The buyer is a systems integrator who equips packing halls. At his customer's site people stack cartons by hand and call a driver for each full pallet. He wants a cobot palletizing cell with a self-driving pallet carrier, and expects repeat sites: plan for 60 a year.

- **Cartons:** 325 x 385 x 193 mm, 5 kg, arriving 800 mm above the floor, four a minute. The lids are only taped and can't carry them. A card sheet goes between layers.
- **Pallets:** 1,000 x 1,200 mm, 128 high, two in work, each with four layers of nine. Three runners 90 mm wide leave two openings, 365 wide and 100 high.
- **Changing pallets:** one goes by hand truck, whose driver may knock it home with 1.5 kN. The other leaves on the carrier at 1 m/s. The carrier also moves the plant's other pallets, up to 1,250 kg, and can't wait while one fills.
- **Arm:** 20 kg at the tool flange, gripper included. The integrator brings his own tools to other sites, so the flange is ISO 9409-1-50-4-M6.
- **Site:** a floor area of 4.0 x 3.0 m on an uneven slab, up to 40 °C, with carton dust (IP54 for the arm). The supply is 230 V, 16 A. The goods lift allows 1,000 kg for the whole delivery.
- **Safety:** the cell's stop buttons must also stop the carrier while it is at the cell. Performance level d, ISO 13849.
- **Cost:** €75,000 to build.

We are a machine builder working mostly in steel. Our everyday mill travels 640 mm, and a mould or die has to earn its money back on parts that repeat.

## Design

**Reach decides the floor plan**

Two pallets and one infeed suggest an arm in the middle, a pallet on each side and the cartons arriving from behind. A lifting column would allow a shorter arm, but adds an axis. I check first whether a fixed base works.

I put the base at 800 mm, level with the cartons, and the shoulder 344 above it. Links of 845 and 734 give the wrist 1,579 mm. The pallets' middles stand 1,030 to each side. The farthest first-layer carton puts the wrist 1,370 out, 483 along and 576 below the shoulder: √(1,370² + 483² + 576²) = 1,563 mm. That leaves 16. With the lower pallet 25 mm further out it would take 1,585 and fail, so that one needs firm stops. The fourth layer on the higher pallet needs 1,502. No column, then.

The carrier can't wait under a filling pallet: 36 cartons at four a minute take nine minutes. So the right pallet stands on a rack 352 high, and the carrier drives in beneath. The left pallet stands on the floor for the hand truck. It meets a notched stop and a back stop on an outrigger rail. A 1.5 kN knock acts 1,078 mm beyond the nearer of two dowels, 150 apart: 1.5 x 1,078 / 150 + 1.5 = 12.3 kN. On a 12 mm dowel that is 109 MPa of shear, where even mild steel yields at about 136. The rail's 9 mm wall bears 114 MPa, and yields at about 170.

**Holding a carton that can't hang from its lid**

Top suction would pull on the tape, so I clamp the sides. At 400 N and a friction of 0.3, two pads hold 2 x 400 x 0.3 = 240 N against 49 N of carton. One finger is fixed. The other runs on two 16 mm rods, driven by a ball screw, and takes cartons from about 170 to 437 mm wide. A finger stands 8.5 proud and opens by 4, so 18 mm between rows is enough. Four suction cups on side tubes face outward from the fixed finger, so the wrist turns the clamp on its side to lay a card sheet.

**The arm's torque**

20 kg at 1,700 mm makes 333 N m at the shoulder. I estimate the links at another 300. A larger reducer there would be a one-off, so I use the base's module and add a spring balancer in the upper arm. An eccentric with 18 mm of throw pulls a rod against a 98 N/mm spring: 7 kN x 18 mm = 126 N m with the arm level. A second bearing in the housing's mouth supports the eccentric's far end.

| Axis | Needed, N m | Rated / peak |
|---|---|---|
| Base | about 100 kg m² to 100°/s in 0.5 s: 350 | 468 / 841 |
| Shoulder | 333 + 300 - 126 = 507 | 468 / 841 |
| Elbow | 20 kg at 855 mm, plus about 50: 218 | 276 / 484 |
| Forearm roll, wrist bend | clamp and carton, about 10 kg at 343 mm: 34 | 64 / 107 |
| Flange roll | inertia only, tool plumb | 64 / 107 |

The large motor gives 3.9 N m x 160, about 468 N m after a quarter is lost in the gear. Its brake holds 5 x 160 = 800 N m. Forearm roll takes the wrist's motor but a larger gear, because about 200 N m tilts its bearing and that size allows 258.

Every joint is one hollow module: frameless motor, strain wave gear, brake, encoders, boards and a spoked torque sensor. The supply wires and bus run through the middle from board to board, so no cable hangs along the arm; only a short lead at the flange goes to the clamp. The wires shrink from 6 mm² at the base to 4 and then 1.5 mm², behind fuses at shoulder and elbow. In the upper arm a steel conduit takes them past the spring.

**Getting 1,250 kg off the rack**

The carrier's deck is 320 high and passes 24 under the rack's shelves. Two beams on it enter the pallet's openings. Lowered, they reach 427, which is 25 under the cross boards; raised, 487, which lifts the pallet 35.

Each beam carries 6.13 kN. Upright cylinders would need that force directly, and 60 mm of stroke inside a beam 107 high. I lay one 4 kN cylinder in each beam, pushing two ramps under the lid's rollers. The slope is 60 in 180, so the load asks 6.13 / 3 = 2.0 kN. Friction brings that to about 3.1. The load finally rests on level tops.

Two wheel motors give 2 x 55 / 0.1 = 1,100 N. Rolling about 1,550 kg at 2% takes 304 N. Each drive wheel shares a rocking bogie with the rear caster on its side, since a rigid chassis could lift a driven wheel on this slab.

**Sixty a year**

At this number and cost, dies for the arm's seven housings don't pay. They are sand cast in A356 and machined at their seats. Their caps are printed in nylon. Four module sizes share three motors. Frames are laser-cut plate and hollow section in S235; panels are cut sheet, some of it bent. Covers leave 3 mm for the welded frame's error, and their rivet nut holes are drilled after welding. Moulds go to the carrier's covers and lift noses, four of each to a cell, and to three of the four corner hoods; the fourth, which holds the controls, is printed. The plain corner hood, one to a cell, is the mould hardest to justify.

The lift cheeks are 1,010 long, beyond our everyday mill. Only their middle slots need accuracy, so the welded beam goes once to a portal mill. I leave out stress relief, because the cut takes only 1.5 mm off each slot's two free edges.

Gears, motors, bearings, cylinders, scanners, battery and conveyor rollers are bought. One motor roller drives the other thirteen by round belts.

**Building and reaching it**

The pedestal is welded, wired and closed, and gets its roller section. Joint modules are built on the bench, inserted, and each next link is fixed by radial screws under a rubber band. The balancer's conduit goes in before its spring, so seat and piston are aligned without load. The carrier follows, from its chassis up, and last the rack. Both the rack and the levelled pedestal are anchored to the floor. For service, the carrier's electronics pull out in a drawer, and its hatches open by thumbscrews.

**Against the brief**

- Cartons, height and pattern: met, 16 mm of reach to spare, or 12 with the pedestal levelled up by 10. The stack is 1,005 wide and overhangs the pallet by 2.5 a side.
- Card sheets: to be tested; where they are picked up is left to the integrator.
- Four cartons a minute: to be tested. Two 90° base swings take about 3 of the 15 seconds.
- 20 kg payload: missed as a steady load at full level stretch, where the shoulder needs 507 of 468 N m; within its peak for passing through. The balancer's spring must pull at least 9.2 kN with the arm level, not 7: (633 - 468) / 18 = 9.2. That leaves nothing over if the links exceed my 300 N m, so they must be weighed before the spring's wire, the rod and the eccentric's bearings are worked out again. Held level, 20 kg may have its centre about 190 mm beyond the flange. The carton duty lies well inside: 10 kg at 1,579 mm makes 155 + 300 - 126 = 329 N m at the shoulder.
- Tool flange: met, four M6 on a 50 mm circle round a 31.5 mm pilot.
- 1,250 kg: met by cylinder force if the load is centred, though dirty slideways would bring it to about 3.6 of 4 kN. The beams stand 384 apart, so 21 mm off the middle then takes the rest. I must ask the buyer how far off his loads sit, and size the cylinders for that. His other stations need racks of this height too, which aren't in the delivery. A heavy pallet must be rated for racks, or its sag uses up the 25 mm entry gap.
- Carrier free while a pallet fills: met.
- 1 m/s: met, 1.2.
- 1.5 kN knock: met. The dowels hold it, and four floor anchors hold the pedestal. With the arm it weighs about 410 kg, and at a friction of 0.3 that alone resists only 1.2 kN. The knock also twists it, 1,485 mm off its middle. The corner feet stand 866 from there, so each has to hold at most 1.5 / 4 + 1.5 x 1,485 / (4 x 866) = 1.0 kN. An M12 stud beside each, set in resin and tightened to 25 N m, pulls it down with about 10 kN. If half of that lasts, a foot holds 5 x 0.3 = 1.5 kN.
- Floor area: met, 3.41 x 2.69 m.
- Uneven slab: met, up to 10 mm. The pedestal's feet raise it that far on full thread. Under the rails' ends the same feet would give only 1 mm, so the two there have spindles 10 mm longer, which give 11; the hollow rails have room. The rack has no feet, so steel packing under its soles, at legs and anchors, levels it before it is anchored. If that raises it 10 mm, the lift still takes the pallet 35 - 10 = 25 off the shelves, clear of the 8 mm guides.
- Mass: met by estimate, 770 of 1,000 kg; weighing may add a seventh, which still passes at 880.
- Supply: met for the cell. 48 V x 40 A and 24 V x 10 A make 2,160 W, or about 10.4 A with a tenth lost; a C16 breaker rides out the 3 s peaks. The carrier's charger comes on top, and has its own outlet. I order one that is limited to 5 A, since on the same supply 16 - 10.4 = 5.6 A are left.
- IP54 and 40 °C: to be tested. Bands and foam gaskets seal the arm; a fan cools the cabinet.
- Stops: the circuit is there; level d is to be validated. The rack's legs hide the carrier's own buttons, so it docks and lifts only while it hears the cell's safe radio link.
- €75,000: not costed; quotes must be added up before release. Sand castings, shared motors, cut plate and few moulds serve it.

I haven't drawn the stronger spring yet: the model below still has the 7 kN one. I won't release it before the spring is settled.

design.py (build123d, millimetres) builds the pieces and their assembly, and ends with product, the parts list, where each made piece names the folder of its shop programs. Its other words: bodies: what moves as one, the first standing still; joins: how the copies of a body hold; joints: a tree, each at 0 in the pose drawn; stops: copies that meet at the end of a range; loops: pins that close a linkage; couples: gears, screws, belts and cables; followers: pushed along until they touch; springs: their two ends; cables: drawn only; order: each copy with the way it comes from, and how far; show: about six seconds of the product at work; beside: lies by the product; carries: the load of its use; yearly: how many are made in a year; spec: the ratings, loads, sizes and flows of such a product; drives: what moves each axis; tools: tool points with their payload; tolerances: datums, sizes and fits that matter, by piece. Part 1 of 7:

FILE: design.py
"""Cobot palletizing cell: six-axis arm on a pedestal, side clamp, roller pick section, pallet carrier with lift, and rack."""

import math
from contextlib import contextmanager
from functools import cache
from types import SimpleNamespace as Sizes

from build123d import *


HERE = Location()
TO_PLUS_Y, TO_MINUS_Y, TO_PLUS_X, TO_MINUS_X, FLIP = Rot(-90, 0, 0), Rot(90, 0, 0), Rot(0, 90, 0), Rot(0, -90, 0), Rot(180, 0, 0)  # where each turns +z
SIDES = (-1, 1)
PITCH = {2.5: 0.45, 3: 0.5, 4: 0.7, 5: 0.8, 6: 1, 8: 1.25, 10: 1.5, 12: 1.75, 16: 2, 22: 1.5}
CLEAR = {2.5: 2.9, 3: 3.4, 4: 4.5, 5: 5.5, 6: 6.6, 8: 9, 10: 11, 12: 13, 16: 17.5}
CAP_HEAD = {3: 5.5, 4: 7, 5: 8.5, 6: 10, 8: 13, 10: 16}
SUNK_HEAD = 2.24  # ISO 10642: head over thread diameter
CLINCH = {4: (5.4, 7.9, 2), 5: (6.4, 8.7, 2), 6: (8.7, 11, 4)}  # self-clinching nuts: hole, body, height
RIVET_NUT_WALLS, RIVET_NUT_NECK, EARTH_M = 3, 5, 5


# ================================================================ modelling helpers
def rod(d, z0, z1, at=HERE):
    return Solid.make_cylinder(d / 2, abs(z1 - z0), Plane((0, 0, min(z0, z1)))).moved(at)


def block(x0, x1, y0, y1, z0, z1, at=HERE):
    return Solid.make_box(abs(x1 - x0), abs(y1 - y0), abs(z1 - z0), Plane((min(x0, x1), min(y0, y1), min(z0, z1)))).moved(at)


def turned(profile, at=HERE):
    """A body of revolution about z from corners (radius, z)."""
    with BuildPart() as part:
        with BuildSketch(Plane.XZ):
            with BuildLine():
                Polyline(profile, close=True)
            make_face()
        revolve(axis=Axis.Z)
    return part.part.solid().moved(at)


def sleeve(bore, d, z0, z1, at=HERE):
    return turned([(bore / 2, z0), (d / 2, z0), (d / 2, z1), (bore / 2, z1)], at)


def eased(profile):
    """The corners of a profile, with those that have a third number chamfered by it."""
    out = []
    for k, corner in enumerate(profile):
        here = Vector(*corner[:2])
        for other in (profile[k - 1], profile[(k + 1) % len(profile)]) if len(corner) > 2 else ():
            point = here + (Vector(*other[:2]) - here).normalized() * corner[2]
            out.append((point.X, point.Y))
        out += [corner] * (len(corner) == 2)
    return out


def outline(corners):
    """A face in XY from corners (x, y), or (x, y, radius) where they are rounded."""
    with BuildSketch() as sketch:
        with BuildLine():
            Polyline([c[:2] for c in corners], close=True)
        make_face()
        for x, y, radius in (c for c in corners if len(c) > 2):
            fillet(sketch.vertices().sort_by_distance((x, y, 0))[0], radius)
    return sketch.sketch.face()


def prism(corners, z0, z1, at=HERE):
    return Solid.extrude(outline(corners).moved(Pos(0, 0, z0)), (0, 0, z1 - z0)).moved(at)


def slab(x0, x1, y0, y1, z0, z1, radius, at=HERE):
    """A block with its upright edges rounded."""
    return prism([(x0, y0, radius), (x1, y0, radius), (x1, y1, radius), (x0, y1, radius)], z0, z1, at)


def drafted(corners, z0, z1, angle):
    """A prism that narrows by the angle on its way from z0 to z1."""
    face = outline(corners).moved(Pos(0, 0, z0))
    return Solid.extrude_taper(face if face.normal_at().Z * (z1 - z0) > 0 else -face, (0, 0, z1 - z0), angle)


def strip(path, t, radius):
    """The corners of a band t thick to the left of a path; a corner's third number is its inner radius, where that differs."""
    points = [Vector(*p[:2]) for p in path]
    ways = [(b - a).normalized() for a, b in zip(points, points[1:])]
    lefts = [Vector(-w.Y, w.X) for w in ways]
    near, far = [tuple(path[0])], [tuple(points[0] + lefts[0] * t)[:2]]
    for k, p in enumerate(points[1:-1]):
        turns_left, r = ways[k].cross(ways[k + 1]).Z > 0, (*path[k + 1], radius)[2]
        q = p + (lefts[k] + lefts[k + 1]) * (t / (1 + lefts[k].dot(lefts[k + 1])))
        near.append((p.X, p.Y, r + t * turns_left))
        far.append((q.X, q.Y, r + t * (not turns_left)))
    return [*near, tuple(path[-1]), tuple(points[-1] + lefts[-1] * t)[:2], *far[::-1]]


def bent(path, t, radius, z0, z1, at=HERE):
    """Sheet bent along z: one face runs through the corners of path, and the metal lies to its left."""
    return prism(strip(path, t, radius), z0, z1, at)


def barrel(rows, at=HERE, before=(), edge=0):
    """A body of revolution about z through a smooth line of (radius, z), after a straight run; edge rounds its smaller end."""
    first, last = [*before, *rows][0], rows[-1]
    with BuildPart() as part:
        with BuildSketch(Plane.XZ) as half:
            with BuildLine():
                Spline(rows)
                Polyline(last, (0, last[1]), (0, first[1]), *before, rows[0])
            make_face()
            if edge:
                fillet(half.vertices().sort_by_distance(min(first, last))[0], edge)
        revolve(axis=Axis.Z)
    return part.part.solid().moved(at)


def limb(rows, at=HERE, wall=0):
    """A loft along z through ellipses (z, y, half width, half depth); with a wall, the room inside it."""
    unit = Wire([Edge.make_circle(1)]).rotate(Axis.Z, 90)
    rims = [unit.transform_geometry(Matrix([[wide - wall, 0, 0, 0], [0, deep - wall, 0, y], [0, 0, 1, z], [0, 0, 0, 1]])) for z, y, wide, deep in rows]
    return Solid.make_loft(rims).moved(at)


def inset(rows, wall):
    return [(r - wall, z) for r, z in rows]


def ring(pcd, count, z=0, start=0):
    """Places on a pitch circle, with z along its axis."""
    return [Rot(0, 0, start + 360 * k / count) * Pos(pcd / 2, 0, z) for k in range(count)]


def around(d, count, z, start=0):
    """Places round a barrel, with z pointing outward."""
    return [at * TO_PLUS_X for at in ring(d, count, z, start)]


def grid(xs, ys, z=0, facing=HERE):
    return [Pos(x, y, z) * facing for x in xs for y in ys]


def holes(places, d, depth, at=HERE, **more):
    """Drilled holes that start at the places and run along their -z: tap and thread, sink (countersink), ream, flat (bottom)."""
    return [Sizes(**{"at": at * place, "d": d, "depth": depth, "tap": 0, "thread": 0, "sink": 0, "ream": False, "flat": False, **more}) for place in places]


def tapped(places, m, thread, at=HERE, through=False):
    """A blind thread has three pitches of drilled hole under it; through a wall, the tap runs two pitches past."""
    thread += 2 * PITCH[m] * through
    return holes(places, round(round((m - PITCH[m]) * 20) / 20, 2), thread + (2 if through else 3) * PITCH[m], at, tap=m, thread=thread)


def passing(places, m, depth, at=HERE, sunk=False):
    return holes(places, CLEAR[m], depth + 0.5, at, sink=round(SUNK_HEAD * m + 0.6, 1) * sunk)


def counterbored(places, m, depth, head, at=HERE):
    return passing(places, m, depth, at) + holes(places, CAP_HEAD[m] + 1, head, at, flat=True)


def cutter(hole):
    r, mouth = hole.d / 2, max(hole.d, hole.tap, hole.sink) / 2
    top = [(mouth, -hole.thread), (r, -hole.thread)] if hole.tap else [(mouth, 0), (r, r - mouth)] if hole.sink else []
    tip = 0 if hole.flat else r / math.tan(math.radians(59))
    return turned([(0, 0.3), (mouth, 0.3), *top, (r, -hole.depth), (0, -hole.depth - tip)], hole.at)


def cut(*tools):
    """Takes the bodies off the part that is being built."""
    add(list(tools), mode=Mode.SUBTRACT)


def drill(list_of_holes):
    for flat in (False, True):
        if tools := [cutter(h) for h in list_of_holes if h.flat == flat]:
            cut(*tools)


def pierce(places, d, depth):
    """Plain round holes, as a laser or a printer leaves them."""
    cut(*[rod(d, -depth - 0.5, 0.5, at) for at in places])


def point(at, x=0, y=0, z=0):
    return [round(v, 3) for v in (at * Pos(x, y, z)).position]


def way(at, x=0, y=0, z=1):
    return [round(v, 6) for v in ((at * Pos(x, y, z)).position - at.position).normalized()]


def threads(places, m, length, male=False):
    """The threads of a bought unit, which start at the places and run along their -z."""
    return [{"male": male, "d": m, "pitch": PITCH[m], "from": point(at), "to": point(at, z=-length)} for at in places]


# ================================================================ standard parts
@cache
def make_screw(standard, m, length):
    """ISO 4762, 7380 and 10642, and pan-head tapping screws."""
    r, tip = m / 2, 0.12 * m
    shank = [(0, -length), (r - min(tip, 0.6), -length), (r, min(tip, 0.6) - length)]
    if standard == "ISO4762":
        head, top = [(r, 0), (CAP_HEAD[m] / 2, 0), (CAP_HEAD[m] / 2, 0.9 * m), (0.45 * CAP_HEAD[m], m)], m
    elif standard == "ISO10642":
        head, top = [(r, r - SUNK_HEAD * r), (SUNK_HEAD * r, 0)], 0
    else:
        rim, top = (0.95 if m < 6 else 0.875) * m, 0.55 * m
        head = [(r, 0), (rim, 0), (rim, 0.08 * m), (0.8 * rim, 0.33 * m), (0.45 * rim, top)]
    with BuildPart() as part:
        add(turned([*shank, *head, (0, top)]))
        with BuildSketch(Plane.XY.offset(top)):
            RegularPolygon((0.4 if standard == "ISO4762" else 0.3) * m, 6, major_radius=False)
        extrude(amount=-(0.5 if standard == "ISO4762" else 0.33) * m, mode=Mode.SUBTRACT)
    return part.part


@cache
def make_nut(m, flats, height):
    with BuildPart() as part:
        with BuildSketch():
            RegularPolygon(flats / 2, 6, major_radius=False)
            Circle(m / 2, mode=Mode.SUBTRACT)
        extrude(amount=height)
    return part.part


@cache
def make_lock_nut(m, flats, height, collar):
    """ISO 10511, with its nylon ring."""
    with BuildPart() as part:
        add(make_nut(m, flats, height))
        add(sleeve(m, flats - 0.5, height, collar))
    return part.part


@cache
def make_clinch_nut(m):
    shank, body, height = CLINCH[m]
    with BuildPart() as part:
        add(turned([(m / 2, -0.9), (shank / 2, -0.9), (shank / 2, 0), (body / 2, 0), (body / 2, height), (m / 2, height)]))
    return part.part


@cache
def make_rivet_nut(m):
    """Knurled, with a flush head at z = 0; the bulge that is set behind the wall is left out."""
    r = (m + RIVET_NUT_WALLS) / 2 + 0.02
    with BuildPart() as part:
        add(turned([(m / 2 + 0.3, 0), (r + 0.7, 0), (r, -0.7), (r, -m - 6), (m / 2, -m - 6), (m / 2, -RIVET_NUT_NECK), (m / 2 + 0.3, -RIVET_NUT_NECK)]))
    return part.part


LUG_T, LUG_L = 1, 18


@cache
def make_earth_lug():
    with BuildPart() as part:
        add([rod(10, 0, LUG_T), block(-2, 2, 0, LUG_L, 0, LUG_T), block(-2, 2, LUG_L - 8, LUG_L, 0, 4)])
        pierce([Pos(0, 0, LUG_T)], EARTH_M + 0.3, LUG_T)
    return part.part


@cache
def make_set_screw(m, length, dog=0):
    """ISO 4026; with a dog point, ISO 4028."""
    r = m / 2
    tip = [(r, dog - length), (0.7 * r, dog - length), (0.7 * r, -length)] if dog else [(r, -length, 0.35)]
    with BuildPart() as part:
        add(turned(eased([(0, 0), (r, 0), *tip, (0, -length)])))
        with BuildSketch():
            RegularPolygon(m / 4, 6, major_radius=False)
        extrude(amount=-0.4 * m, mode=Mode.SUBTRACT)
    return part.part


@cache
def make_grommet(d, length, wall=2.5):
    """A rubber bush for a hole of that diameter, with its collar at z = 0."""
    with BuildPart() as part:
        add(turned([(d / 2 - wall, 2), (d / 2 + 2, 2), (d / 2 + 2, 0), (d / 2 + 0.2, 0), (d / 2 + 0.2, -length), (d / 2 - wall, -length)]))
    return part.part


@cache
def make_ring(bore, d, height):
    """Washers, bushes, seals and the rings of bearings, standing on z = 0."""
    with BuildPart() as part:
        with BuildSketch():
            Circle(d / 2)
            Circle(bore / 2, mode=Mode.SUBTRACT)
        extrude(amount=height)
    return part.part


RING_PLAY, GROOVE_ROOM = 0.03, 0.1  # between a retaining ring and the flank that it bears on; a groove's width over its ring's thickness


def retainer(sold_as, seat, groove, wall, t):
    """A retaining ring for a shaft or a bore of the seat's diameter, and its groove's diameter."""
    return Sizes(sold_as=sold_as, seat=seat, groove=groove, wall=wall, t=t, inside=groove > seat, width=t + GROOVE_ROOM)


def groove_zs(clip, face, side):
    """The flanks of the groove for a ring that lies against a face, on that side of it."""
    far = face + side * (clip.t + RING_PLAY)
    return sorted((far, far - side * clip.width))


def groove(clip, face, side, at=HERE):
    bore, d = (clip.seat - 2, clip.groove) if clip.inside else (clip.groove, clip.seat + 2)
    return sleeve(bore, d, *groove_zs(clip, face, side), at)


def make_retainer(clip):
    """It stands on z = 0, and is drawn closed and without lugs."""
    floor = clip.groove + (-0.02 if clip.inside else 0.02)
    return make_ring(*sorted((floor, floor + (-2 if clip.inside else 2) * clip.wall)), clip.t)


def inner_race(bore, d, z0, z1):
    """A bearing's inner ring, with the groove of its track."""
    r, mid = d / 2, (z0 + z1) / 2
    with BuildPart() as part:
        add(turned([(bore / 2, z0), (r, z0), (r, mid - 1.5), (r - 0.9, mid), (r, mid + 1.5), (r, z1), (bore / 2, z1)]))
    return part.part


def outer_race(bore, d, z0, z1):
    """A bearing's outer ring, with its rolling elements and seals."""
    r, mid = bore / 2 + 0.03, (z0 + z1) / 2
    with BuildPart() as part:
        add(turned([(d / 2, z0), (r, z0), (r, mid - 1.5), (r - 0.9, mid), (r, mid + 1.5), (r, z1), (d / 2, z1)]))
    return part.part


@cache
def make_pin(d, length):
    with BuildPart() as part:
        Cylinder(d / 2, length, align=(Align.CENTER, Align.CENTER, Align.MIN))
        chamfer(part.edges().filter_by(GeomType.CIRCLE), min(0.1 * d, 0.6))
    return part.part


@cache
def make_diamond_pin(d, length, land, press):
    """Its lower half is the shank; the upper is relieved to two lands, which locate along y only."""
    r, shank, half, mid, lead = d / 2, (d + press) / 2, land / 2, length / 2, 0.5
    with BuildPart() as part:
        add(turned([(0, 0), (r - lead, 0), (shank, lead), (shank, mid - lead), (r, mid), (r, length - lead), (r - lead, length), (0, length)]))
        cut(*[prism([(half, -r), (0.8 * r, 0), (half, r), (d, r), (d, -r)], mid, length, at) for at in ring(0, 2)])
    return part.part


@cache
def make_spacer(length):
    """Hexagon spacer M3, with a stud below and a thread above."""
    with BuildPart() as part:
        with BuildSketch():
            RegularPolygon(2.5, 6, major_radius=False)
        extrude(amount=length)
        add(rod(3, -6, 0))
        cut(rod(3, length - 6, length))
    return part.part


# ================================================================ arm: axes and pose
ARM_Y, DECK_Z = 770, 800  # the base axis behind the cabinet's front, and the mounting face above the floor
SHOULDER_Z, SHOULDER_ASIDE, UPPER_ARM, FOREARM, FLANGE_REACH = 344, 10, 845, 734, 121
Q1, Q2, Q3, Q4, Q6 = 28, 75, 45, 0, 40  # from the upright pose
Q5 = 180 - Q2 - Q3  # the tool hangs plumb

F0 = Pos(0, ARM_Y, DECK_Z)
F1 = F0 * Pos(0, 0, SHOULDER_Z) * Rot(0, 0, Q1)
F2 = F1 * Pos(0, -SHOULDER_ASIDE, 0) * Rot(0, Q2, 0)
F2_END = F2 * Pos(0, 0, UPPER_ARM)
F3 = F2_END * Rot(0, Q3, 0)
F4 = F3 * Rot(0, 0, Q4)
F5 = F4 * Pos(0, 0, FOREARM) * Rot(0, Q5, 0)
F6 = F5 * Rot(0, 0, Q6)

# ================================================================ arm: joint modules, in four sizes
# A module's z = 0 is the gear's output face, and +z points to the link that it turns.
PILOT, SEAT_PLAY, BEARING_L, WAVE_SPRING, PLATE_T, PLATE_SPIGOT, BOARD_T, BOARD_GAP, CODE_L = 3, 0.04, 7, 1.5, 10, 2, 1.6, 8, 8
SEAM_GAP, BAND_T, BAND_GAP, BAND_BITE, TUBE_PILOT, K5 = 1, 1.5, 0.3, 0.25, 6, 0.005
REGISTER, TAIL_L, CODE_HUB = 1.5, 4, 5.5  # the gear's centring recess; the output tube's tail bearing; the motor code ring's seat on the shaft
DOWEL_SLIP = 0.05  # a dowel is pressed into one piece, and the other is reamed this much larger
WIDE_BOARD = Sizes(d=99, bore=24, pcd=90, notch=36, inner_track=36, outer_track=52, plugs=34, torque_plug=(-15, 36), amps=47)
SLIM_BOARD = Sizes(d=72, bore=12, pcd=64, notch=23, inner_track=20, outer_track=34, plugs=27, torque_plug=(-24.5, 11.5), amps=11)


def joint_size(core=None, **given):
    """core: the smaller size whose motor, brake, encoders and boards this one takes."""
    j = Sizes(**{**(vars(core) if core else {}), **given})
    j.core = core or j
    j.case_z = -j.gear_l - j.case_t  # the motor case's flange rests here
    j.seat_depth = j.flange_t - j.case_z
    j.shaft_ring = retainer(f"snap ring SW {j.journal} for a shaft", j.journal, j.grooves[0], j.ring_wall, j.ring_t)
    j.bore_ring = retainer(f"snap ring SB {j.bearing_d} for a bore", j.bearing_d, j.grooves[1], j.ring_wall, j.ring_t)
    j.floor_z = j.case_z - 1  # of the stator's cup
    j.front_z = j.floor_z + 2 * j.ring_t  # rear face of the front bearing
    j.bearing_grip = 0.022 if j.bearing_d > 40 else 0.014  # the case's press on its outer ring
    j.lip_t = j.ring_t + 0.4
    j.nose_z = j.front_z + BEARING_L + j.lip_t + j.seal_l
    j.stator_z = j.case_z - 2
    j.plate_z = j.stator_z - j.stator_l - PLATE_SPIGOT - 1
    j.rear_z = j.plate_z + PLATE_SPIGOT - 1  # front face of the rear bearing
    j.brake_z = j.plate_z - PLATE_T
    j.code_z = j.brake_z - j.brake_l
    j.reader_z = j.brake_z - j.spacer
    j.drive_z = j.reader_z - BOARD_T - BOARD_GAP
    j.case_pcd = (j.stator_d + j.case_d) / 2
    j.sensor_z = j.flange_t + SEAM_GAP
    j.rim_z, j.rim_l = 2 * j.rim_m, 3 * j.rim_m + 1  # the radial screws stand two diameters from the link's edge, in a rim that is longer than the spokes are thick
    j.dowel_d, j.dowel_l, j.dowel_pcd = j.dowel
    j.tail_bearing, j.tail_d, j.tail_seat = j.tail
    j.tie_sunk = j.gear_l - j.gear_step + j.case_t - 1 - j.tie_screw
    return j


LARGE = joint_size(name="Large", size=40, ratio=160, gear_d=170, gear_l=44, gear_step=7, gear_pcd=158, gear_m=6, gear_n=12, gear_screw=55, slip=0.08, ledge_d=142,
                   out_d=136, out_bore=108, out_pcd=122, out_n=12, out_screw=16, flange_t=11, wave_l=20, case_t=8, case_d=129, nose_d=62,
                   stator_d=115, stator_bore=76, stator_l=36, journal=40, bearing_d=52, seal_l=7, tube_d=30, tube_wall=3, tube_body=32, tail=("6706", 30, 37), tie_screw=40,
                   brake_d=78, brake_pcd=70, brake_l=19, spacer=30, lead_r=43, lead_d=7, board=WIDE_BOARD,
                   grooves=(39, 53.3), ring_wall=2.3, ring_t=1.5, band=21, sensor_d=174, sensor_t=16, rim=15, rim_m=6, rim_n=16, hub_d=80, hub_pcd=52, hub_m=8, hub_screw=30, spoke=20, slit=6, beam=20, window_r=3.5,
                   dowel=(6, 16, 60), grip=0.05, motor_nm=3.9, nm_per_amp=0.15, brake_nm=5, rated=468, peak=841, gear_g=(2500, 2100, 600), motor_g=(1000, 420), brake_g=(520, 70), bearing="6808")
MEDIUM = joint_size(name="Medium", size=32, ratio=160, gear_d=142, gear_l=38, gear_step=6, gear_pcd=132, gear_m=5, gear_n=12, gear_screw=50, slip=0.07, ledge_d=117,
                    out_d=112, out_bore=88, out_pcd=100, out_n=12, out_screw=16, flange_t=10, wave_l=16, case_t=7, case_d=99, nose_d=56,
                    stator_d=85, stator_bore=55, stator_l=36, journal=35, bearing_d=47, seal_l=7, tube_d=25, tube_wall=2.5, tube_body=28, tail=("6705", 25, 32), tie_screw=35,
                    brake_d=70, brake_pcd=62, brake_l=19, spacer=30, lead_r=38.5, lead_d=6, board=WIDE_BOARD,
                    grooves=(33.9, 48.2), ring_wall=2.3, ring_t=1.5, band=21, sensor_d=137, sensor_t=14, rim=12, rim_m=6, rim_n=8, hub_d=66, hub_pcd=44, hub_m=6, hub_screw=25, spoke=16, slit=5, beam=16, window_r=2.5,
                    dowel=(5, 12, 50), grip=0.045, motor_nm=2.3, nm_per_amp=0.15, brake_nm=3, rated=276, peak=484, gear_g=(1400, 1150, 330), motor_g=(560, 200), brake_g=(400, 55), bearing="6807")
SMALL = joint_size(name="Small", size=20, ratio=100, gear_d=90, gear_l=25, gear_step=4, gear_pcd=84, gear_m=3, gear_n=12, gear_screw=35, slip=0.05, ledge_d=77,
                   out_d=70, out_bore=54, out_pcd=62, out_n=8, out_screw=10, flange_t=7, wave_l=10, case_t=6, case_d=74, nose_d=40,
                   stator_d=60, stator_bore=34, stator_l=34, journal=20, bearing_d=32, seal_l=5, tube_d=13, tube_wall=1.5, tube_body=14, tail=("6701", 12, 18), tie_screw=20,
                   brake_d=48, brake_pcd=41, brake_l=14, spacer=25, lead_r=26.5, lead_d=4.5, board=SLIM_BOARD,
                   grooves=(19.2, 33), ring_wall=1.8, ring_t=1.2, band=17, sensor_d=89, sensor_t=10, rim=9, rim_m=4, rim_n=8, hub_d=42, hub_pcd=28, hub_m=4, hub_screw=20, spoke=11, slit=4, beam=10, window_r=2,
                   dowel=(3, 10, 32), grip=0.035, motor_nm=0.9, nm_per_amp=0.14, brake_nm=1.2, rated=64, peak=107, gear_g=(400, 310, 85), motor_g=(330, 95), brake_g=(130, 20), bearing="6804")
# The forearm and its load tilt the fourth axis with 200 N m; size 25's bearing is rated for 258.
ROLL = joint_size(SMALL, name="Roll", size=25, gear_d=110, gear_l=30, gear_step=5, gear_pcd=102, gear_m=4, gear_screw=40, ledge_d=94,
                  out_d=85, out_bore=67, out_pcd=76, out_n=12, out_screw=12, flange_t=8, wave_l=13, tie_screw=25,
                  band=18, sensor_d=107, sensor_t=12, rim=10, rim_m=5, hub_d=50, hub_pcd=38, hub_m=5, spoke=12, beam=12, dowel=(3, 10, 42), gear_g=(700, 560, 160))
JOINT_SIZES = (LARGE, MEDIUM, SMALL, ROLL)
WAVE_Z, CUP_T, FELT_T = -5, 1, 2.5


def gear_ring(j, z=0):
    return ring(j.gear_pcd, j.gear_n, z, 15)


def tie_ring(j, z=0):
    """Two screws that keep gear and motor case together until the housing's screws go through both."""
    return ring(j.gear_pcd - 2, 2, z)


def output_ring(j, z=0):
    return ring(j.out_pcd, j.out_n, z, 180 / j.out_n)


def hub_ring(j, z=0):
    return ring(j.hub_pcd, 8, z)


def dowel_ring(j, z=0):
    """Four dowels between the hub's screws; they back the screws' grip under a shock."""
    return [Rot(0, 0, turn + side * 22.5) * Pos(j.dowel_pcd / 2, 0, z) for turn in (0, 180) for side in SIDES]


def dowel_holes(j, places, slip=0):
    return holes(places, j.dowel_d + slip, j.dowel_l / 2 + 1, ream=True)


def rim_ring(j, d, z):
    return around(d, j.rim_n, z, 180 / j.rim_n)


def plate_ring(j, z):
    return [at * FLIP for at in ring(j.case_pcd, 4, z, 22.5)]


def brake_ring(j, z):
    return [at * FLIP for at in ring(j.brake_pcd, 3, z, 60)]


def spacer_ring(j, z):
    return [at * FLIP for at in ring(j.board.pcd, 4, z, 45)]


def raceway(j, play):
    """The crossed roller track between the gear's two rings."""
    r, z, v = j.out_d / 2 + play, -(j.gear_step + j.gear_l - 3) / 2, j.gear_m / 2 + 1
    return [(r, z + v), (r + v, z), (r, z - v)]


@cache
def make_flexspline(size):
    """Outer ring of the crossed roller bearing, with the hat-shaped flexspline and the recess that centres the motor."""
    j = BY_NAME[size]
    cup, r, back = j.out_bore / 2 - 0.3, j.out_d / 2 + 0.05, REGISTER - j.gear_l
    with BuildPart() as part:
        add(turned([(j.gear_d / 2, -j.gear_l), (j.gear_d / 2, -j.gear_step), (r, -j.gear_step), *raceway(j, 0.05), (r, back + CUP_T), (cup, back + CUP_T),
                    (cup, WAVE_Z), (cup - CUP_T, WAVE_Z), (cup - CUP_T, back), (j.out_d / 2, back), (j.out_d / 2, -j.gear_l)]))
        pierce(gear_ring(j), CLEAR[j.gear_m], j.gear_l)
        pierce(tie_ring(j), CLEAR[3], j.gear_l)
        pierce(tie_ring(j, -j.gear_step), 6, j.tie_sunk - 0.5)
    return part.part


@cache
def make_circular_spline(size):
    """Inner ring of the crossed roller bearing, with the circular spline."""
    j = BY_NAME[size]
    with BuildPart() as part:
        add(turned([(j.out_bore / 2, 0), (j.out_d / 2, 0), *raceway(j, 0), (j.out_d / 2, 3 - j.gear_l), (j.out_bore / 2, 3 - j.gear_l)]))
        pierce(output_ring(j), j.gear_m, 2.6 * j.gear_m)
    return part.part


@cache
def make_wave_generator(size):
    j = BY_NAME[size]
    r, hub, back = j.out_bore / 2 - 0.4 - CUP_T, j.journal / 2 - 1, WAVE_Z - j.wave_l
    with BuildPart() as part:
        add(turned([(hub, WAVE_Z), (r, WAVE_Z), (r, WAVE_Z - 0.7 * j.wave_l), (hub + 6, WAVE_Z - 0.7 * j.wave_l), (hub + 6, back), (hub, back)]))
    return part.part


@cache
def make_stator(size):
    """Laminated stack between its two potted winding heads."""
    j = BY_NAME[size]
    r, bore, z0, z1 = j.stator_d / 2, j.stator_bore / 2, j.stator_z, j.stator_z - j.stator_l
    with BuildPart() as part:
        add(turned([(bore + 1, z0), (r - 2, z0), (r - 2, z0 - 5), (r, z0 - 5), (r, z1 + 5), (r - 2, z1 + 5), (r - 2, z1), (bore + 1, z1), (bore + 1, z1 + 5), (bore, z1 + 5), (bore, z0 - 5), (bore + 1, z0 - 5)]))
    return part.part


@cache
def make_rotor(size):
    j = BY_NAME[size]
    with BuildPart() as part:
        add(sleeve(j.journal + 3.04, j.stator_bore - 1.2, j.stator_z - j.stator_l + 4, j.stator_z - 4))
    return part.part


@cache
def make_brake_body(size):
    """Coil, springs, armature and counter plate, round the slot in which the disc runs."""
    j = BY_NAME[size]
    with BuildPart() as part:
        add(sleeve(j.journal + 5, j.brake_d, j.code_z, j.brake_z))
        cut(rod(j.brake_pcd - 7, j.brake_z - 2.8, j.brake_z - 6.2))
        pierce(brake_ring(j, j.code_z), CLEAR[3], j.brake_l)
        pierce(brake_ring(j, j.code_z), 6, j.brake_l - brake_grip(j) - 0.5)
    return part.part


def brake_grip(j):
    return j.brake_l - 4


@cache
def make_brake_disc(size):
    j = BY_NAME[size]
    with BuildPart() as part:
        add(sleeve(j.journal - 2, j.journal + 4, j.brake_z - 8, j.brake_z - 1))
        add(sleeve(j.journal, j.brake_pcd - 8, j.brake_z - 6, j.brake_z - 3))
    return part.part


@cache
def make_motor_code_ring(size):
    """Its hub sits on the rotor shaft's end, and holds the output tube's tail bearing."""
    j = BY_NAME[size]
    hub, seat, track, z = j.journal / 2 - 1.5, j.tail_seat / 2 - 0.008, j.board.outer_track / 2, j.code_z
    with BuildPart() as part:
        add(turned([(hub, z + CODE_HUB - 0.5), (hub + 3, z + CODE_HUB - 0.5), (hub + 3, z - 0.5), (track + 3, z - 0.5), (track + 3, z - CODE_L), (track - 3, z - CODE_L), (track - 3, z - TAIL_L),
                    (seat, z - TAIL_L), (seat, z), (hub, z)]))
    return part.part


@cache
def make_output_code_ring(size):
    j = BY_NAME[size]
    bore, r, z = j.tail_d / 2 + 0.01, j.board.inner_track / 2 + 3, j.code_z - TAIL_L
    with BuildPart() as part:
        add(turned([(bore, z), (bore + 1, z), (bore + 1, z - 0.6), (r, z - 0.6), (r, j.code_z - CODE_L), (bore, j.code_z - CODE_L)]))
    return part.part


@cache
def make_tail_outer_ring(size):
    j = BY_NAME[size]
    return outer_race((j.tail_d + j.tail_seat) / 2, j.tail_seat, 0, TAIL_L)


@cache
def make_tail_inner_ring(size):
    j = BY_NAME[size]
    return inner_race(j.tail_d, (j.tail_d + j.tail_seat) / 2, 0, TAIL_L)


@cache
def make_bearing_outer_ring(size):
    """With its balls and seals."""
    j = BY_NAME[size]
    return outer_race(j.journal + 3.8, j.bearing_d, 0, BEARING_L)


@cache
def make_bearing_inner_ring(size):
    j = BY_NAME[size]
    return inner_race(j.journal, j.journal + 3.8, 0, BEARING_L)


@cache
def make_shaft_seal(size):
    j = BY_NAME[size]
    lip, r, length = j.journal / 2 - 0.1, j.bearing_d / 2 + 0.05, j.seal_l
    with BuildPart() as part:
        add(turned([(lip + 1, 0), (r, 0), (r, length), (r - 1.2, length), (r - 1.2, 1.5), (lip + 2.2, 1.5), (lip + 1.8, length - 1), (lip, length - 1), (lip, length - 2)]))
    return part.part


@cache
def make_wave_spring(size):
    """Drawn 0.2 into the bearing that it presses."""
    j = BY_NAME[size]
    return make_ring(j.bearing_d - 5, j.bearing_d - 0.6, WAVE_SPRING + 0.2)


def rotor_shaft_profile(j):
    """Wave generator, seal and front bearing, collar, magnet seat, rear bearing, brake disc, code ring."""
    r, bore, tight = j.journal / 2, j.tube_body / 2 + 0.5, j.grip / 2
    wave, magnet, brake, end = WAVE_Z - j.wave_l, j.stator_z - 4, j.brake_z - 1, j.code_z
    return [(bore, WAVE_Z), (r - 1 + tight, WAVE_Z, 0.4), (r - 1 + tight, wave), (r + K5, wave, 0.4), (r + K5, j.front_z), (r + 1.5, j.front_z), (r + 1.5, magnet + 3),
            (r + 3.5, magnet + 3), (r + 3.5, magnet), (r + 1.5, magnet), (r + 1.5, j.rear_z, 0.3), (r + K5, j.rear_z), (r + K5, brake, 0.4), (r - 1 + tight, brake),
            (r - 1 + tight, end + CODE_HUB), (r - 1.52, end + CODE_HUB), (r - 1.52, end, 0.3), (bore, end)]


@cache
def make_rotor_shaft(size):
    """The gear pulls it rearward, with 420 N at most."""
    j = BY_NAME[size]
    with BuildPart() as part:
        add(turned(eased(rotor_shaft_profile(j))))
        cut(groove(j.shaft_ring, j.front_z + BEARING_L, 1))
    return part.part


def motor_case_profile(j):
    """Flange between gear and housing, with a spigot (h6) in the gear's recess; nose with seal and front bearing; cup for the stator."""
    seat, web, lip, cup = (j.bearing_d - j.bearing_grip) / 2, j.front_z + BEARING_L, j.bearing_d / 2 - 1.5, j.stator_d / 2 + 0.02
    rim, spigot, top = j.gear_d / 2 - 0.2, j.out_d / 2 - 0.01, REGISTER - 0.3 - j.gear_l
    return [(seat, j.nose_z, 0.5), (j.nose_d / 2, j.nose_z, 0.5), (j.nose_d / 2, top), (spigot, top, 0.3), (spigot, -j.gear_l), (rim, -j.gear_l, 0.3), (rim, j.case_z, 0.5), (j.case_d / 2, j.case_z),
            (j.case_d / 2, j.plate_z, 0.5), (cup, j.plate_z, 0.5), (cup, j.stator_z - 5), (cup - 1.5, j.stator_z - 5), (cup - 1.5, j.floor_z), (seat, j.floor_z, 0.3), (seat, web),
            (lip, web), (lip, web + j.lip_t), (seat, web + j.lip_t)]


def motor_case_holes(j):
    return passing(gear_ring(j, -j.gear_l), j.gear_m, j.case_t) + tapped(tie_ring(j, -j.gear_l), 3, j.case_t, through=True) + tapped(plate_ring(j, j.plate_z), 3, 8)


@cache
def make_motor_case(size):
    """The front bearing lies between a lip and a snap ring, and so locates the rotor both ways."""
    j = BY_NAME[size]
    with BuildPart() as part:
        add(turned(eased(motor_case_profile(j))))
        cut(groove(j.bore_ring, j.front_z, -1))
        drill(motor_case_holes(j))
    return part.part


def end_plate_profile(j):
    seat, floor, spigot, top = j.bearing_d / 2 + 0.01, j.rear_z - BEARING_L - WAVE_SPRING, j.stator_d / 2, j.plate_z + PLATE_SPIGOT
    return [(seat, top, 0.5), (spigot, top, 0.5), (spigot, j.plate_z), (j.case_d / 2, j.plate_z), (j.case_d / 2, j.brake_z, 0.5), (j.journal / 2 + 1, j.brake_z), (j.journal / 2 + 1, floor), (seat, floor)]


def end_plate_holes(j):
    leads = holes([Pos(j.lead_r, 0, j.brake_z) * FLIP], j.lead_d, PLATE_T + PLATE_SPIGOT + 0.5)
    return passing(plate_ring(j, j.brake_z), 3, PLATE_T) + tapped(brake_ring(j, j.brake_z) + spacer_ring(j, j.brake_z), 3, 6.8) + leads


@cache
def make_end_plate(size):
    j = BY_NAME[size]
    with BuildPart() as part:
        add(turned(eased(end_plate_profile(j))))
        drill(end_plate_holes(j))
    return part.part


def output_flange_profile(j):
    bore, pilot, r = j.tube_d / 2 + 0.02, j.out_bore / 2 - 0.02, j.out_d / 2 + 1
    return [(bore, j.sensor_z, 0.4), (j.hub_d / 2, j.sensor_z), (j.hub_d / 2, j.flange_t), (r, j.flange_t, 0.4), (r, 0, 0.4), (pilot, 0), (pilot, -PILOT, 0.5), (bore, -PILOT, 0.4)]


def output_flange_holes(j):
    return (counterbored(output_ring(j, j.flange_t), j.gear_m, j.flange_t, j.gear_m + 0.5) + tapped(hub_ring(j, j.sensor_z), j.hub_m, j.sensor_z + PILOT, through=True)
            + dowel_holes(j, dowel_ring(j, j.sensor_z)))


@cache
def make_output_flange(size):
    j = BY_NAME[size]
    with BuildPart() as part:
        add(turned(eased(output_flange_profile(j))))
        drill(output_flange_holes(j))
    return part.part


def output_tube_profile(j):
    """Front seat with a shoulder under the output flange; tail for the bearing and the code ring."""
    bore, body, seat, tail, front, end = j.tube_d / 2 - j.tube_wall, j.tube_body / 2, j.tube_d / 2, j.tail_d / 2 - 0.01, j.sensor_z + TUBE_PILOT, j.code_z - CODE_L
    return [(bore, front), (seat, front, 0.3), (seat, -PILOT), (body, -PILOT), (body, j.code_z), (tail, j.code_z), (tail, end, 0.3), (bore, end)]


@cache
def make_output_tube(size):
    """Carries the harness, and the output's angle back to the code ring; its front end is the sensor's pilot."""
    with BuildPart() as part:
        add(turned(eased(output_tube_profile(BY_NAME[size]))))
    return part.part


@cache
def make_felt_washer(size):
    """Squeezed by a fifth between output flange and rotor shaft, it keeps the gear's grease from the brake and the code rings."""
    j = BY_NAME[size]
    return make_ring(round(0.975 * j.tube_body, 1), j.journal + 4, FELT_T)


@cache
def make_harness_bush(size):
    j = BY_NAME[size]
    return make_grommet(j.tube_d, j.sensor_t - TUBE_PILOT - 0.5, j.tube_wall)


def sensor_profile(j):
    bore, rim, lip = j.tube_d / 2 + 0.03, (j.sensor_d - j.slip) / 2, j.sensor_d / 2 - j.rim + 1
    return [(bore, j.sensor_t, 0.5), (lip, j.sensor_t), (lip, j.rim_l), (rim, j.rim_l, 0.5), (rim, 0, 0.3), (bore, 0, 0.5)]


def sensor_holes(j):
    return (passing(hub_ring(j, j.sensor_t), j.hub_m, j.sensor_t) + tapped(rim_ring(j, j.sensor_d, j.rim_z), j.rim_m, j.rim + 1, through=True)
            + holes(dowel_ring(j, j.sensor_t), j.dowel_d + DOWEL_SLIP, j.sensor_t + 1, ream=True))


@cache
def sensor_windows(size):
    """A quarter of the openings: the windows on both sides of one solid spoke, and the slit of one measuring spoke."""
    j = BY_NAME[size]
    outer, hub = j.sensor_d / 2 - j.rim, j.hub_d / 2
    with BuildSketch() as sketch:
        Circle(outer)
        Circle(hub, mode=Mode.SUBTRACT)
        with Locations((j.spoke / 2, j.spoke / 2)):
            Rectangle(outer, outer, align=Align.MIN, mode=Mode.INTERSECT)
        Rectangle(j.sensor_d, j.beam, rotation=45, mode=Mode.SUBTRACT)
        fillet(sketch.vertices(), j.window_r)
        with Locations(((outer + hub) / 2, 0)):
            SlotOverall(outer - hub - 4, j.slit)
    return sketch.sketch


@cache
def make_torque_sensor(size):
    """Wheel of eight spokes: four solid ones take most of the link's tilting moment, and the gauges are bonded to the flanks of the four slit ones, in a bridge that cancels tilt."""
    j = BY_NAME[size]
    with BuildPart() as part:
        add(turned(eased(sensor_profile(j))))
        with BuildSketch():
            with PolarLocations(0, 4):
                add(sensor_windows(size))
        extrude(amount=j.sensor_t, mode=Mode.SUBTRACT)
        drill(sensor_holes(j))
    return part.part


GAUGE, GAUGE_FROM_HUB = (7, 4, 0.4), 5.5


def gauge_places(j):
    """Near the roots of the slit spokes, on the leading and the trailing flank in turn: torque stretches two and shortens two."""
    return [Rot(0, 0, 90 * k) * Pos(j.hub_d / 2 + GAUGE_FROM_HUB, (-1) ** k * j.spoke / 2, j.sensor_t / 2) * (TO_MINUS_Y if k % 2 else TO_PLUS_Y) for k in range(4)]


@cache
def make_strain_gauge():
    """A foil gauge under its protective coat; the grid lies along x."""
    with BuildPart() as part:
        Box(*GAUGE, align=(Align.CENTER, Align.CENTER, Align.MIN))
    return part.part


@cache
def make_round_board(size):
    """A ring with a notch for the motor's and the brake's leads."""
    b = BY_NAME[size].board
    with BuildPart() as part:
        with BuildSketch():
            Circle(b.d / 2)
            Circle(b.bore / 2, mode=Mode.SUBTRACT)
            with Locations((b.notch + 20, 0)):
                SlotOverall(40, BOARD_NOTCH, mode=Mode.SUBTRACT)
            with PolarLocations(b.pcd / 2, 4, 45):
                Circle(1.6, mode=Mode.SUBTRACT)
        extrude(amount=BOARD_T)
    return part.part


BOARD_NOTCH, AMPLIFIER = 10, (24, 13)
BRIDGE_PADS = [(-10.2, y) for y in (4.2, 1.4, -1.4, -4.2)]  # on the amplifier: supply, the two signals, ground
BY_NAME = {j.name: j for j in JOINT_SIZES}


@cache
def make_amplifier_board():
    with BuildPart() as part:
        with BuildSketch():
            RectangleRounded(*AMPLIFIER, 1.5)
        extrude(amount=1)
    return part.part


FUSE_T, FUSE_PORT = 10, 7


@cache
def make_harness_fuse():
    """Keyed in-line plug with a blade fuse; the harness comes in and goes out on top."""
    with BuildPart() as part:
        add(slab(-8, 8, -15, 15, 0, FUSE_T, 2))
    return part.part


@cache
def make_seam_band(d, width):
    """Rubber band over the radial screws; it reaches across the seam, and is drawn a little into the recess that it is stretched over."""
    with BuildPart() as part:
        add(sleeve(d - 2 * (BAND_T + BAND_BITE), d, BAND_GAP, SEAM_GAP + width))
    return part.part


# ================================================================ arm: skin
# Barrels are (radius, place along the axis). Limbs are (place along the axis, offset, half width, half depth).
SEAM_1, SEAM_2, SEAM_3, SEAM_4, SEAM_5, SEAM_6 = 226, 130, 112, 110, 78, 62  # from the mounting face, or from the crossing axis
BASE_D, ELBOW_D, ROLL_D, WRIST_D = 188, 152, 120, 100  # across the seams
TUBE_Y, TUBE_D, TUBE_WALL, SOCKET, SOCKET_SCREWS = -190, 105, 4, 45, 11
SHOULDER_TOP, ELBOW_TOP = 180, 150  # where the tube leaves each housing, from its axis
FOOT_D, FOOT_BORE, FOOT_RIM, FOOT_SQUARE, FOOT_PAD = 242, 150, 12, 150, 16
FOOT_SKIN = [(119.5, FOOT_RIM + 2), (110, 42), (101, 75), (97, 115), (95.3, 170), (BASE_D / 2, SEAM_1)]
TURRET_SKIN = [(BASE_D / 2, -95), (98, -50), (98, 0), (94, 50), (85, 95), (72, 130)]
TURRET_BRANCH = [(30, 0, 84, 86), (75, 0, 90, 91), (SEAM_2 + SHOULDER_ASIDE - SEAM_GAP, 0, BASE_D / 2 + 0.3, BASE_D / 2 + 0.3)]
SHOULDER_SKIN = [(BASE_D / 2, SEAM_2), (97, 185), (97.5, 250), (95.5, 300), (84, 338), (58, 374)]
SHOULDER_BRANCH = [(20, -214, 88, 78), (70, -214, 80, 79), (105, -212, 71, 77), (135, -200, 62, 66), (160, -191, 58.3, 58.6), (SHOULDER_TOP, TUBE_Y, 57.5, 57.5)]
ELBOW_SKIN = [(ELBOW_D / 2, SEAM_3), (78, 160), (76.5, 210), (70, 250), (61, 275), (48, 294)]
ELBOW_BRANCH = [(15, 188, 69, 60), (60, 189, 66, 60), (100, 190, 61, 59), (130, 190, 58, 58), (ELBOW_TOP, -TUBE_Y, 57.5, 57.5)]
ROLL_SKIN = [(38, -128), (52, -100), (62, -55), (65, 0), (63.5, 58), (ROLL_D / 2, SEAM_4)]
ROLL_BRANCH = [(10, 0, 56, 58), (45, 0, 63, 68), (80, 0, 74, 75), (SEAM_3 - SEAM_GAP, 0, ELBOW_D / 2 + 0.3, ELBOW_D / 2 + 0.3)]

FOREARM_LIMB = [(SEAM_4 + SEAM_GAP, 0, ROLL_D / 2 + 0.3, ROLL_D / 2 + 0.3), (180, -2, 58, 58), (260, -13, 53, 54), (340, -36, 48, 50), (420, -68, 44, 47), (500, -99, 42, 44), (580, -122, 42, 42),
                (650, -132, 45, 43), (FOREARM - 5, -135, 51, 47)]
BEND_SKIN = [(WRIST_D / 2, SEAM_5), (55, 118), (55, 152), (51, 182), (44, 207), (33, 228)]
WRIST_SKIN = [(31, -116), (42, -92), (49.5, -62), (53, -10), (52, 30), (WRIST_D / 2, SEAM_6)]
WRIST_BRANCH = [(15, 0, 45, 46), (45, 0, 48, 49), (SEAM_5 - SEAM_GAP, 0, WRIST_D / 2 + 0.3, WRIST_D / 2 + 0.3)]
WRIST_CHEEK, CHEEK_PROUD = [(6, -26, 14), (6, 28, 14), (-45, 28), (-45, -26)], 1.5  # (y, z) of the raised panel on each side, from which the branch grows
BEND_AXIS = Pos(0, 0, FOREARM) * TO_MINUS_Y
SPIGOT_L, SPIGOT_WALL, CAP_T, CAP_PLAY, STOCK, PRINT_L = 9, 4.5, 2.5, 0.25, 2, 40
BEZEL, CROWN = (47, 59, 1.5), (45, 3)  # on the turret's cap: a ring's radii and height, round a raised disc
CREASE_Z, CREASE_W, CREASE_DEPTH = -98, 1.5, 0.6  # the line round the wrist cap's tip
GASKET_T, LEDGE_Z = 3, SPIGOT_L + 2  # foam between the spigot and a ledge in the cap, squeezed by a third

# Each joint's seam: its place in the housing and in the link that turns, with +z toward that link.
SEAM_IN_FOOT, SEAM_1_IN_TURRET = Pos(0, 0, SEAM_1), Pos(0, 0, SEAM_1 - SHOULDER_Z)
SEAM_IN_SHOULDER, SEAM_2_IN_TURRET = Pos(0, -SEAM_2, 0) * TO_PLUS_Y, Pos(0, -SEAM_2 - SHOULDER_ASIDE, 0) * TO_PLUS_Y
SEAM_IN_ELBOW, SEAM_IN_ROLL = Pos(0, -SEAM_3, 0) * TO_PLUS_Y, Pos(0, 0, SEAM_4)
SEAM_IN_FOREARM, SEAM_5_IN_WRIST, SEAM_IN_WRIST = Pos(0, -SEAM_5, FOREARM) * TO_PLUS_Y, Pos(0, -SEAM_5, 0) * TO_PLUS_Y, Pos(0, 0, SEAM_6)
ECCENTRIC_L = 70  # the shoulder's module stands back by the balancer's eccentric
SHOULDER_GEAR = SEAM_IN_SHOULDER * Pos(0, 0, -LARGE.flange_t - ECCENTRIC_L)
SPRING_SEAT_T, SHOULDER_MOUTH = 8, 175
SUPPORT_D, SUPPORT_DEPTH, SUPPORT_T, SUPPORT_PLAY = 178, 14, 12, 0.2  # the plate in the shoulder's mouth that carries the eccentric's second bearing
SUPPORT_PCD, SUPPORT_LUG, SUPPORT_LUG_L = 160, 13, 18
SUPPORT_SCREWS = [Rot(0, 0, side * turn - 90) * Pos(SUPPORT_PCD / 2, 0, 0) for side in SIDES for turn in (40, 100)]  # the big end passes between their lugs


def housing(skin, branch, barrel_at, branch_at, wall, edge, cap, spigot, seat=None, mouths=(), socket=None, before=()):
    """A casting of a barrel and a branch. cap: its seam with the cover, +z outward; seat: (size, seam) of the module that it holds;
    mouths: (size, seam, diameter) of the sensors that carry it; socket: (mouth, depth) for the upper arm's tube."""
    return Sizes(**locals())


HOUSINGS = {
    "Turret": housing(TURRET_SKIN, TURRET_BRANCH, HERE, TO_MINUS_Y, 6, 14, Pos(0, 5, 73) * Rot(-20, 0, 0), 166, before=[(BASE_D / 2, SEAM_1 + SEAM_GAP - SHOULDER_Z)],
                      mouths=[(LARGE, SEAM_1_IN_TURRET, BASE_D), (LARGE, SEAM_2_IN_TURRET, BASE_D)]),
    "Shoulder": housing(SHOULDER_SKIN, SHOULDER_BRANCH, TO_MINUS_Y, HERE, 6, 14, Pos(0, -298, 0) * TO_MINUS_Y, 181, socket=(Pos(0, TUBE_Y, SHOULDER_TOP), SOCKET + SPRING_SEAT_T)),
    "Elbow": housing(ELBOW_SKIN, ELBOW_BRANCH, TO_MINUS_Y, FLIP, 5, 12, Pos(0, -253, 0) * TO_MINUS_Y, 126, seat=(MEDIUM, SEAM_IN_ELBOW), socket=(Pos(0, TUBE_Y, -ELBOW_TOP) * FLIP, SOCKET)),
    "Roll": housing(ROLL_SKIN, ROLL_BRANCH, HERE, TO_MINUS_Y, 4.5, 10, Pos(0, 2, -72) * Rot(198, 0, 0), 106, seat=(ROLL, SEAM_IN_ROLL), mouths=[(MEDIUM, SEAM_IN_ELBOW, ELBOW_D)]),
    "Forearm": housing(BEND_SKIN, FOREARM_LIMB, BEND_AXIS, HERE, 4.5, 8, Pos(0, -185, FOREARM) * TO_MINUS_Y, 91, seat=(SMALL, SEAM_IN_FOREARM), mouths=[(ROLL, SEAM_IN_ROLL, ROLL_D)]),
    "Wrist": housing(WRIST_SKIN, WRIST_BRANCH, HERE, TO_MINUS_Y, 4.5, 7, Pos(0, 0.5, -45) * Rot(192, 0, 0), 93, seat=(SMALL, SEAM_IN_WRIST), mouths=[(SMALL, SEAM_5_IN_WRIST, WRIST_D)]),
}


def beyond(at, z=0):
    return block(-150, 150, -150, 150, z, z + 200, at)


def outer_barrel(h):
    return barrel(h.skin, h.barrel_at * Rot(0, 0, 90), h.before, h.edge)


@cache
def skin(name):
    h = HOUSINGS[name]
    with BuildPart() as part:
        add(outer_barrel(h))
        add(limb(h.branch, h.branch_at))
        if name == "Wrist":
            add(barrel(inset(h.skin, -CHEEK_PROUD), Rot(0, 0, 90)) & prism(WRIST_CHEEK, -60, 60, Rot(0, 0, 90) * TO_MINUS_Y))
    return part.part


def ledge_t(j):
    return 3 * j.gear_m + 3


def seat_lining(j, at, reach):
    """The metal that a module's seat and its tapped ledge are cut from."""
    top, ledge, under = j.gear_d / 2 - STOCK, j.ledge_d / 2, -j.seat_depth - ledge_t(j)
    return turned([(top, 5), (top, STOCK - j.seat_depth + 2), (top - 2, STOCK - j.seat_depth), (ledge, STOCK - j.seat_depth), (ledge, under), (reach, under - 0.6 * (reach - ledge)), (reach, 5)], at)


def shoulder_lining():
    """The shoulder's module goes in from the cap's side, up to a ledge behind the balancer's rod."""
    j = LARGE
    seat, ledge, z = j.gear_d / 2 - STOCK, j.ledge_d / 2, -j.gear_step
    return turned([(seat, j.case_z), (seat, z - STOCK), (ledge, z - STOCK), (ledge, z + 17), (93, z + 17), (93, j.case_z)], SHOULDER_GEAR)


@cache
def room(name):
    """The sand core of a housing, with its prints."""
    h = HOUSINGS[name]
    reach = max(r for r, _ in h.skin) - h.wall + 1
    with BuildPart() as part:
        add(barrel(inset(h.skin, h.wall), h.barrel_at * Rot(0, 0, 90)))
        add(limb(h.branch, h.branch_at, h.wall))
        cut(beyond(h.cap, -5))
        add(rod(h.spigot - 2 * SPIGOT_WALL - 1, -16, SPIGOT_L + PRINT_L, h.cap))
        if h.seat:
            j, at = h.seat
            cut(seat_lining(j, at, reach))
            add(rod(j.gear_d - 2 * STOCK, -5, PRINT_L, at))
        if name == "Shoulder":
            cut(shoulder_lining(), rod(190, -SUPPORT_DEPTH - 4, 5, SEAM_IN_SHOULDER))
            add(rod(SHOULDER_MOUTH, -SUPPORT_DEPTH - 10, PRINT_L, SEAM_IN_SHOULDER))
            r = SUPPORT_LUG / 2
            cut(*[prism([(-r, -r, r - 0.5), (20, -r), (20, r), (-r, r, r - 0.5)], -SUPPORT_DEPTH - SUPPORT_LUG_L, STOCK - SUPPORT_DEPTH, SEAM_IN_SHOULDER * at) for at in SUPPORT_SCREWS])
        for j, at, d in h.mouths:
            cut(rod(d + 1, -5, j.rim_l + 7, at))
            add(rod(j.sensor_d - 6, SEAM_GAP - PRINT_L, j.rim_l + 12, at))
        if h.socket:
            at, depth = h.socket
            cut(rod(TUBE_D + 30, -depth - 6, 5, at))
            add(rod(TUBE_D - 2 * TUBE_WALL - 1, -depth - 12, PRINT_L, at))
    return part.part


def seat_cutter(j, at):
    r = (j.gear_d + SEAT_PLAY) / 2
    return turned([(0, 1), (r + 0.5, 1), (r + 0.5, 0), (r, -0.5), (r, -j.seat_depth), (0, -j.seat_depth)], at)


def mouth_cutters(j, at, d):
    r, z = (j.sensor_d + SEAT_PLAY) / 2, SEAM_GAP
    return [turned([(0, 0), (r + 0.5, 0), (r + 0.5, z), (r, z + 0.5), (r, z + j.rim_l), (0, z + j.rim_l)], at), sleeve(d - 2 * BAND_T, d + 14, 0, z + j.band, at)]


def cap_ring(h, d):
    return [h.cap * at for at in around(d, 4, SPIGOT_L / 2, 45)]


def socket_ring(at, d):
    return [at * place * Rot(0, 0, 90) for place in around(d, 8, -SOCKET_SCREWS, 22.5)]


COLLAR_D, COLLAR_BAND = 116, 20  # the band over a socket's screws
SOCKET_D = COLLAR_D - 2 * BAND_T


def housing_holes(name):
    h = HOUSINGS[name]
    out = tapped(cap_ring(h, h.spigot), 3, SPIGOT_WALL + 0.5, through=True)
    if h.seat:
        j, at = h.seat
        out += tapped(gear_ring(j, -j.seat_depth), j.gear_m, j.gear_screw - (j.gear_l + j.case_t - j.gear_step) + 1.5 * PITCH[j.gear_m], at)
    if name == "Shoulder":
        out += tapped([at * FLIP for at in gear_ring(LARGE, -LARGE.gear_step)], LARGE.gear_m, 11.5, SHOULDER_GEAR)
        out += tapped(SUPPORT_SCREWS, 5, 11, SEAM_IN_SHOULDER * Pos(0, 0, -SUPPORT_DEPTH))
    for j, at, d in h.mouths:
        out += passing(rim_ring(j, d - 2 * BAND_T, SEAM_GAP + j.rim_z), j.rim_m, (d - j.sensor_d) / 2, at, sunk=True)
    if h.socket:
        out += passing(socket_ring(h.socket[0], SOCKET_D), 5, (SOCKET_D - TUBE_D) / 2 + 0.5, sunk=True)
    return out


@cache
def make_housing(name):
    h = HOUSINGS[name]
    with BuildPart() as part:
        add(skin(name))
        cut(beyond(h.cap))
        add(turned([(0, -1), (h.spigot / 2, -1), (h.spigot / 2, SPIGOT_L - 0.5), (h.spigot / 2 - 0.5, SPIGOT_L), (0, SPIGOT_L)], h.cap))
        cut(room(name))
        if h.seat:
            cut(seat_cutter(*h.seat))
        if name == "Shoulder":
            cut(rod(LARGE.gear_d + SEAT_PLAY, -LARGE.gear_step, -LARGE.gear_step - 95, SHOULDER_GEAR))
            r = SUPPORT_D / 2
            cut(turned([(0, 1), (r + 0.5, 1), (r + 0.5, 0), (r, -0.5), (r, -SUPPORT_DEPTH), (0, -SUPPORT_DEPTH)], SEAM_IN_SHOULDER))
        for mouth in h.mouths:
            cut(*mouth_cutters(*mouth))
        if h.socket:
            at, depth = h.socket
            r = (TUBE_D + SEAT_PLAY) / 2
            cut(turned([(0, 1), (r + 0.5, 1), (r + 0.5, 0), (r, -0.5), (r, -depth), (0, -depth)], at), sleeve(SOCKET_D, COLLAR_D + 14, -COLLAR_BAND, 1, at))
        drill(housing_holes(name))
    return part.part


@cache
def make_cap(name):
    """The end of a barrel's skin, which slides over the casting's spigot."""
    h = HOUSINGS[name]
    tip = min(h.skin[0], h.skin[-1])
    inner = [(r, z + math.copysign(CAP_T, -tip[1]) * (z == tip[1])) for r, z in inset(h.skin, CAP_T + 0.5)]
    with BuildPart() as part:
        add(outer_barrel(h))
        add(beyond(h.cap, 0.2), mode=Mode.INTERSECT)
        cut(barrel(inner, h.barrel_at * Rot(0, 0, 90), edge=h.edge - CAP_T) & beyond(h.cap, LEDGE_Z + CAP_T))
        cut(rod(h.spigot + 2 * CAP_PLAY, -1, LEDGE_Z, h.cap), rod(h.spigot - 2 * SPIGOT_WALL - 1, 0, LEDGE_Z + CAP_T + 1, h.cap))
        pierce(cap_ring(h, h.spigot + 4), CLEAR[3], 3)
        cut(*[rod(6.4, 0, 15, at) for at in cap_ring(h, h.spigot + 3.6)])
        if name == "Turret":
            (inner, outer, rise), (r, height), top = BEZEL, CROWN, Pos(0, 0, tip[1])
            add(turned(eased([(inner, -1.5), (outer, -1.5), (outer, rise, 1), (inner, rise, 0.5)]), top))
            add(turned(eased([(0, -1.5), (r, -1.5), (r, height, 2), (0, height)]), top))
        if name == "Wrist":
            cut(rod(8, -10, 1, KEYPAD))
            cut(rod(WRIST_D, CREASE_Z, CREASE_Z + CREASE_W) - barrel(inset(h.skin, CREASE_DEPTH), h.barrel_at * Rot(0, 0, 90)))
    return part.part


@cache
def make_gasket(name):
    spigot = HOUSINGS[name].spigot
    return make_ring(spigot - 2 * SPIGOT_WALL - 1, spigot - 1, GASKET_T)


KEYPAD = Pos(0, 0, WRIST_SKIN[0][1]) * FLIP


@cache
def make_keypad():
    """Five hand-guiding keys on a membrane."""
    with BuildPart() as part:
        add(rod(46, 0, 1))
        add([rod(11, 1, 1.8, at) for at in [HERE, *ring(29, 4)]])
    return part.part


FOOT_BOLTS = grid((-FOOT_SQUARE / 2, FOOT_SQUARE / 2), (-FOOT_SQUARE / 2, FOOT_SQUARE / 2))  # 4 x M8 on a 150 square
FOOT_DOWELS = grid((-108, 108), (0,))
FOOT_PLUG = Pos(0, 0, 42) * TO_PLUS_Y * Pos(0, 0, 122)  # the harness's socket, on a boss at the back


@cache
def foot_skin():
    with BuildPart() as part:
        add(barrel(FOOT_SKIN, Rot(0, 0, 90), before=[(FOOT_D / 2, 0), (FOOT_D / 2 - 0.3, FOOT_RIM)]))
        cut(*[turned([(0, FOOT_PAD), (15.6, FOOT_PAD), (16, FOOT_PAD + 0.4), (18.2, 135), (0, 135)], at) for at in ring(229.8, 4, 0, 45)])
        add(Solid.make_loft([outline([(-w, 90), (w, 90), (w, y, 5), (-w, y, 5)]).outer_wire().moved(Pos(0, 0, z)) for w, y, z in ((24, 125.5, 0), (22, 124, 64))]))
    return part.part


@cache
def foot_room():
    j = LARGE
    with BuildPart() as part:
        add(rod(FOOT_BORE, -PRINT_L, SEAM_1 - j.seat_depth - ledge_t(j)))
        add(rod(j.ledge_d, 0, SEAM_1))
        add(rod(j.gear_d - 2 * STOCK, STOCK - j.seat_depth, PRINT_L, SEAM_IN_FOOT))
    return part.part


def foot_holes():
    j = LARGE
    under = [at * FLIP for at in FOOT_BOLTS]
    return (tapped(gear_ring(j, -j.seat_depth), j.gear_m, 11.5, SEAM_IN_FOOT) + passing(under, 8, FOOT_PAD) + holes([at * FLIP for at in FOOT_DOWELS], 6 + DOWEL_SLIP, 9, ream=True)
            + holes([FOOT_PLUG], 18, 50) + tapped(grid((-12.5, 12.5), (-12.5, 12.5)), 3, 8, FOOT_PLUG))


@cache
def make_foot():
    with BuildPart() as part:
        add(foot_skin())
        cut(foot_room(), seat_cutter(LARGE, SEAM_IN_FOOT), block(-40, 40, -60, 60, 0, 10, FOOT_PLUG))
        drill(foot_holes())
    return part.part


@cache
def make_foot_socket():
    """Keyed 48 V and fieldbus socket with a square flange."""
    with BuildPart() as part:
        add(slab(-16.5, 16.5, -16.5, 16.5, 0, 3, 3))
        add(rod(23, 3, 26))
        add(rod(17, -12, 0))
        cut(rod(18, 16, 26))
        pierce(grid((-12.5, 12.5), (-12.5, 12.5), 3), CLEAR[3], 3)
    return part.part


TUBE_FROM, TUBE_TO = SHOULDER_TOP - SOCKET, UPPER_ARM - ELBOW_TOP + SOCKET
TUBE_BORE, NUT_RING_BORE, NUT_RING_L = TUBE_D - 2 * TUBE_WALL + 0.4, 83, 14  # honed for the piston, and ground to h6 outside
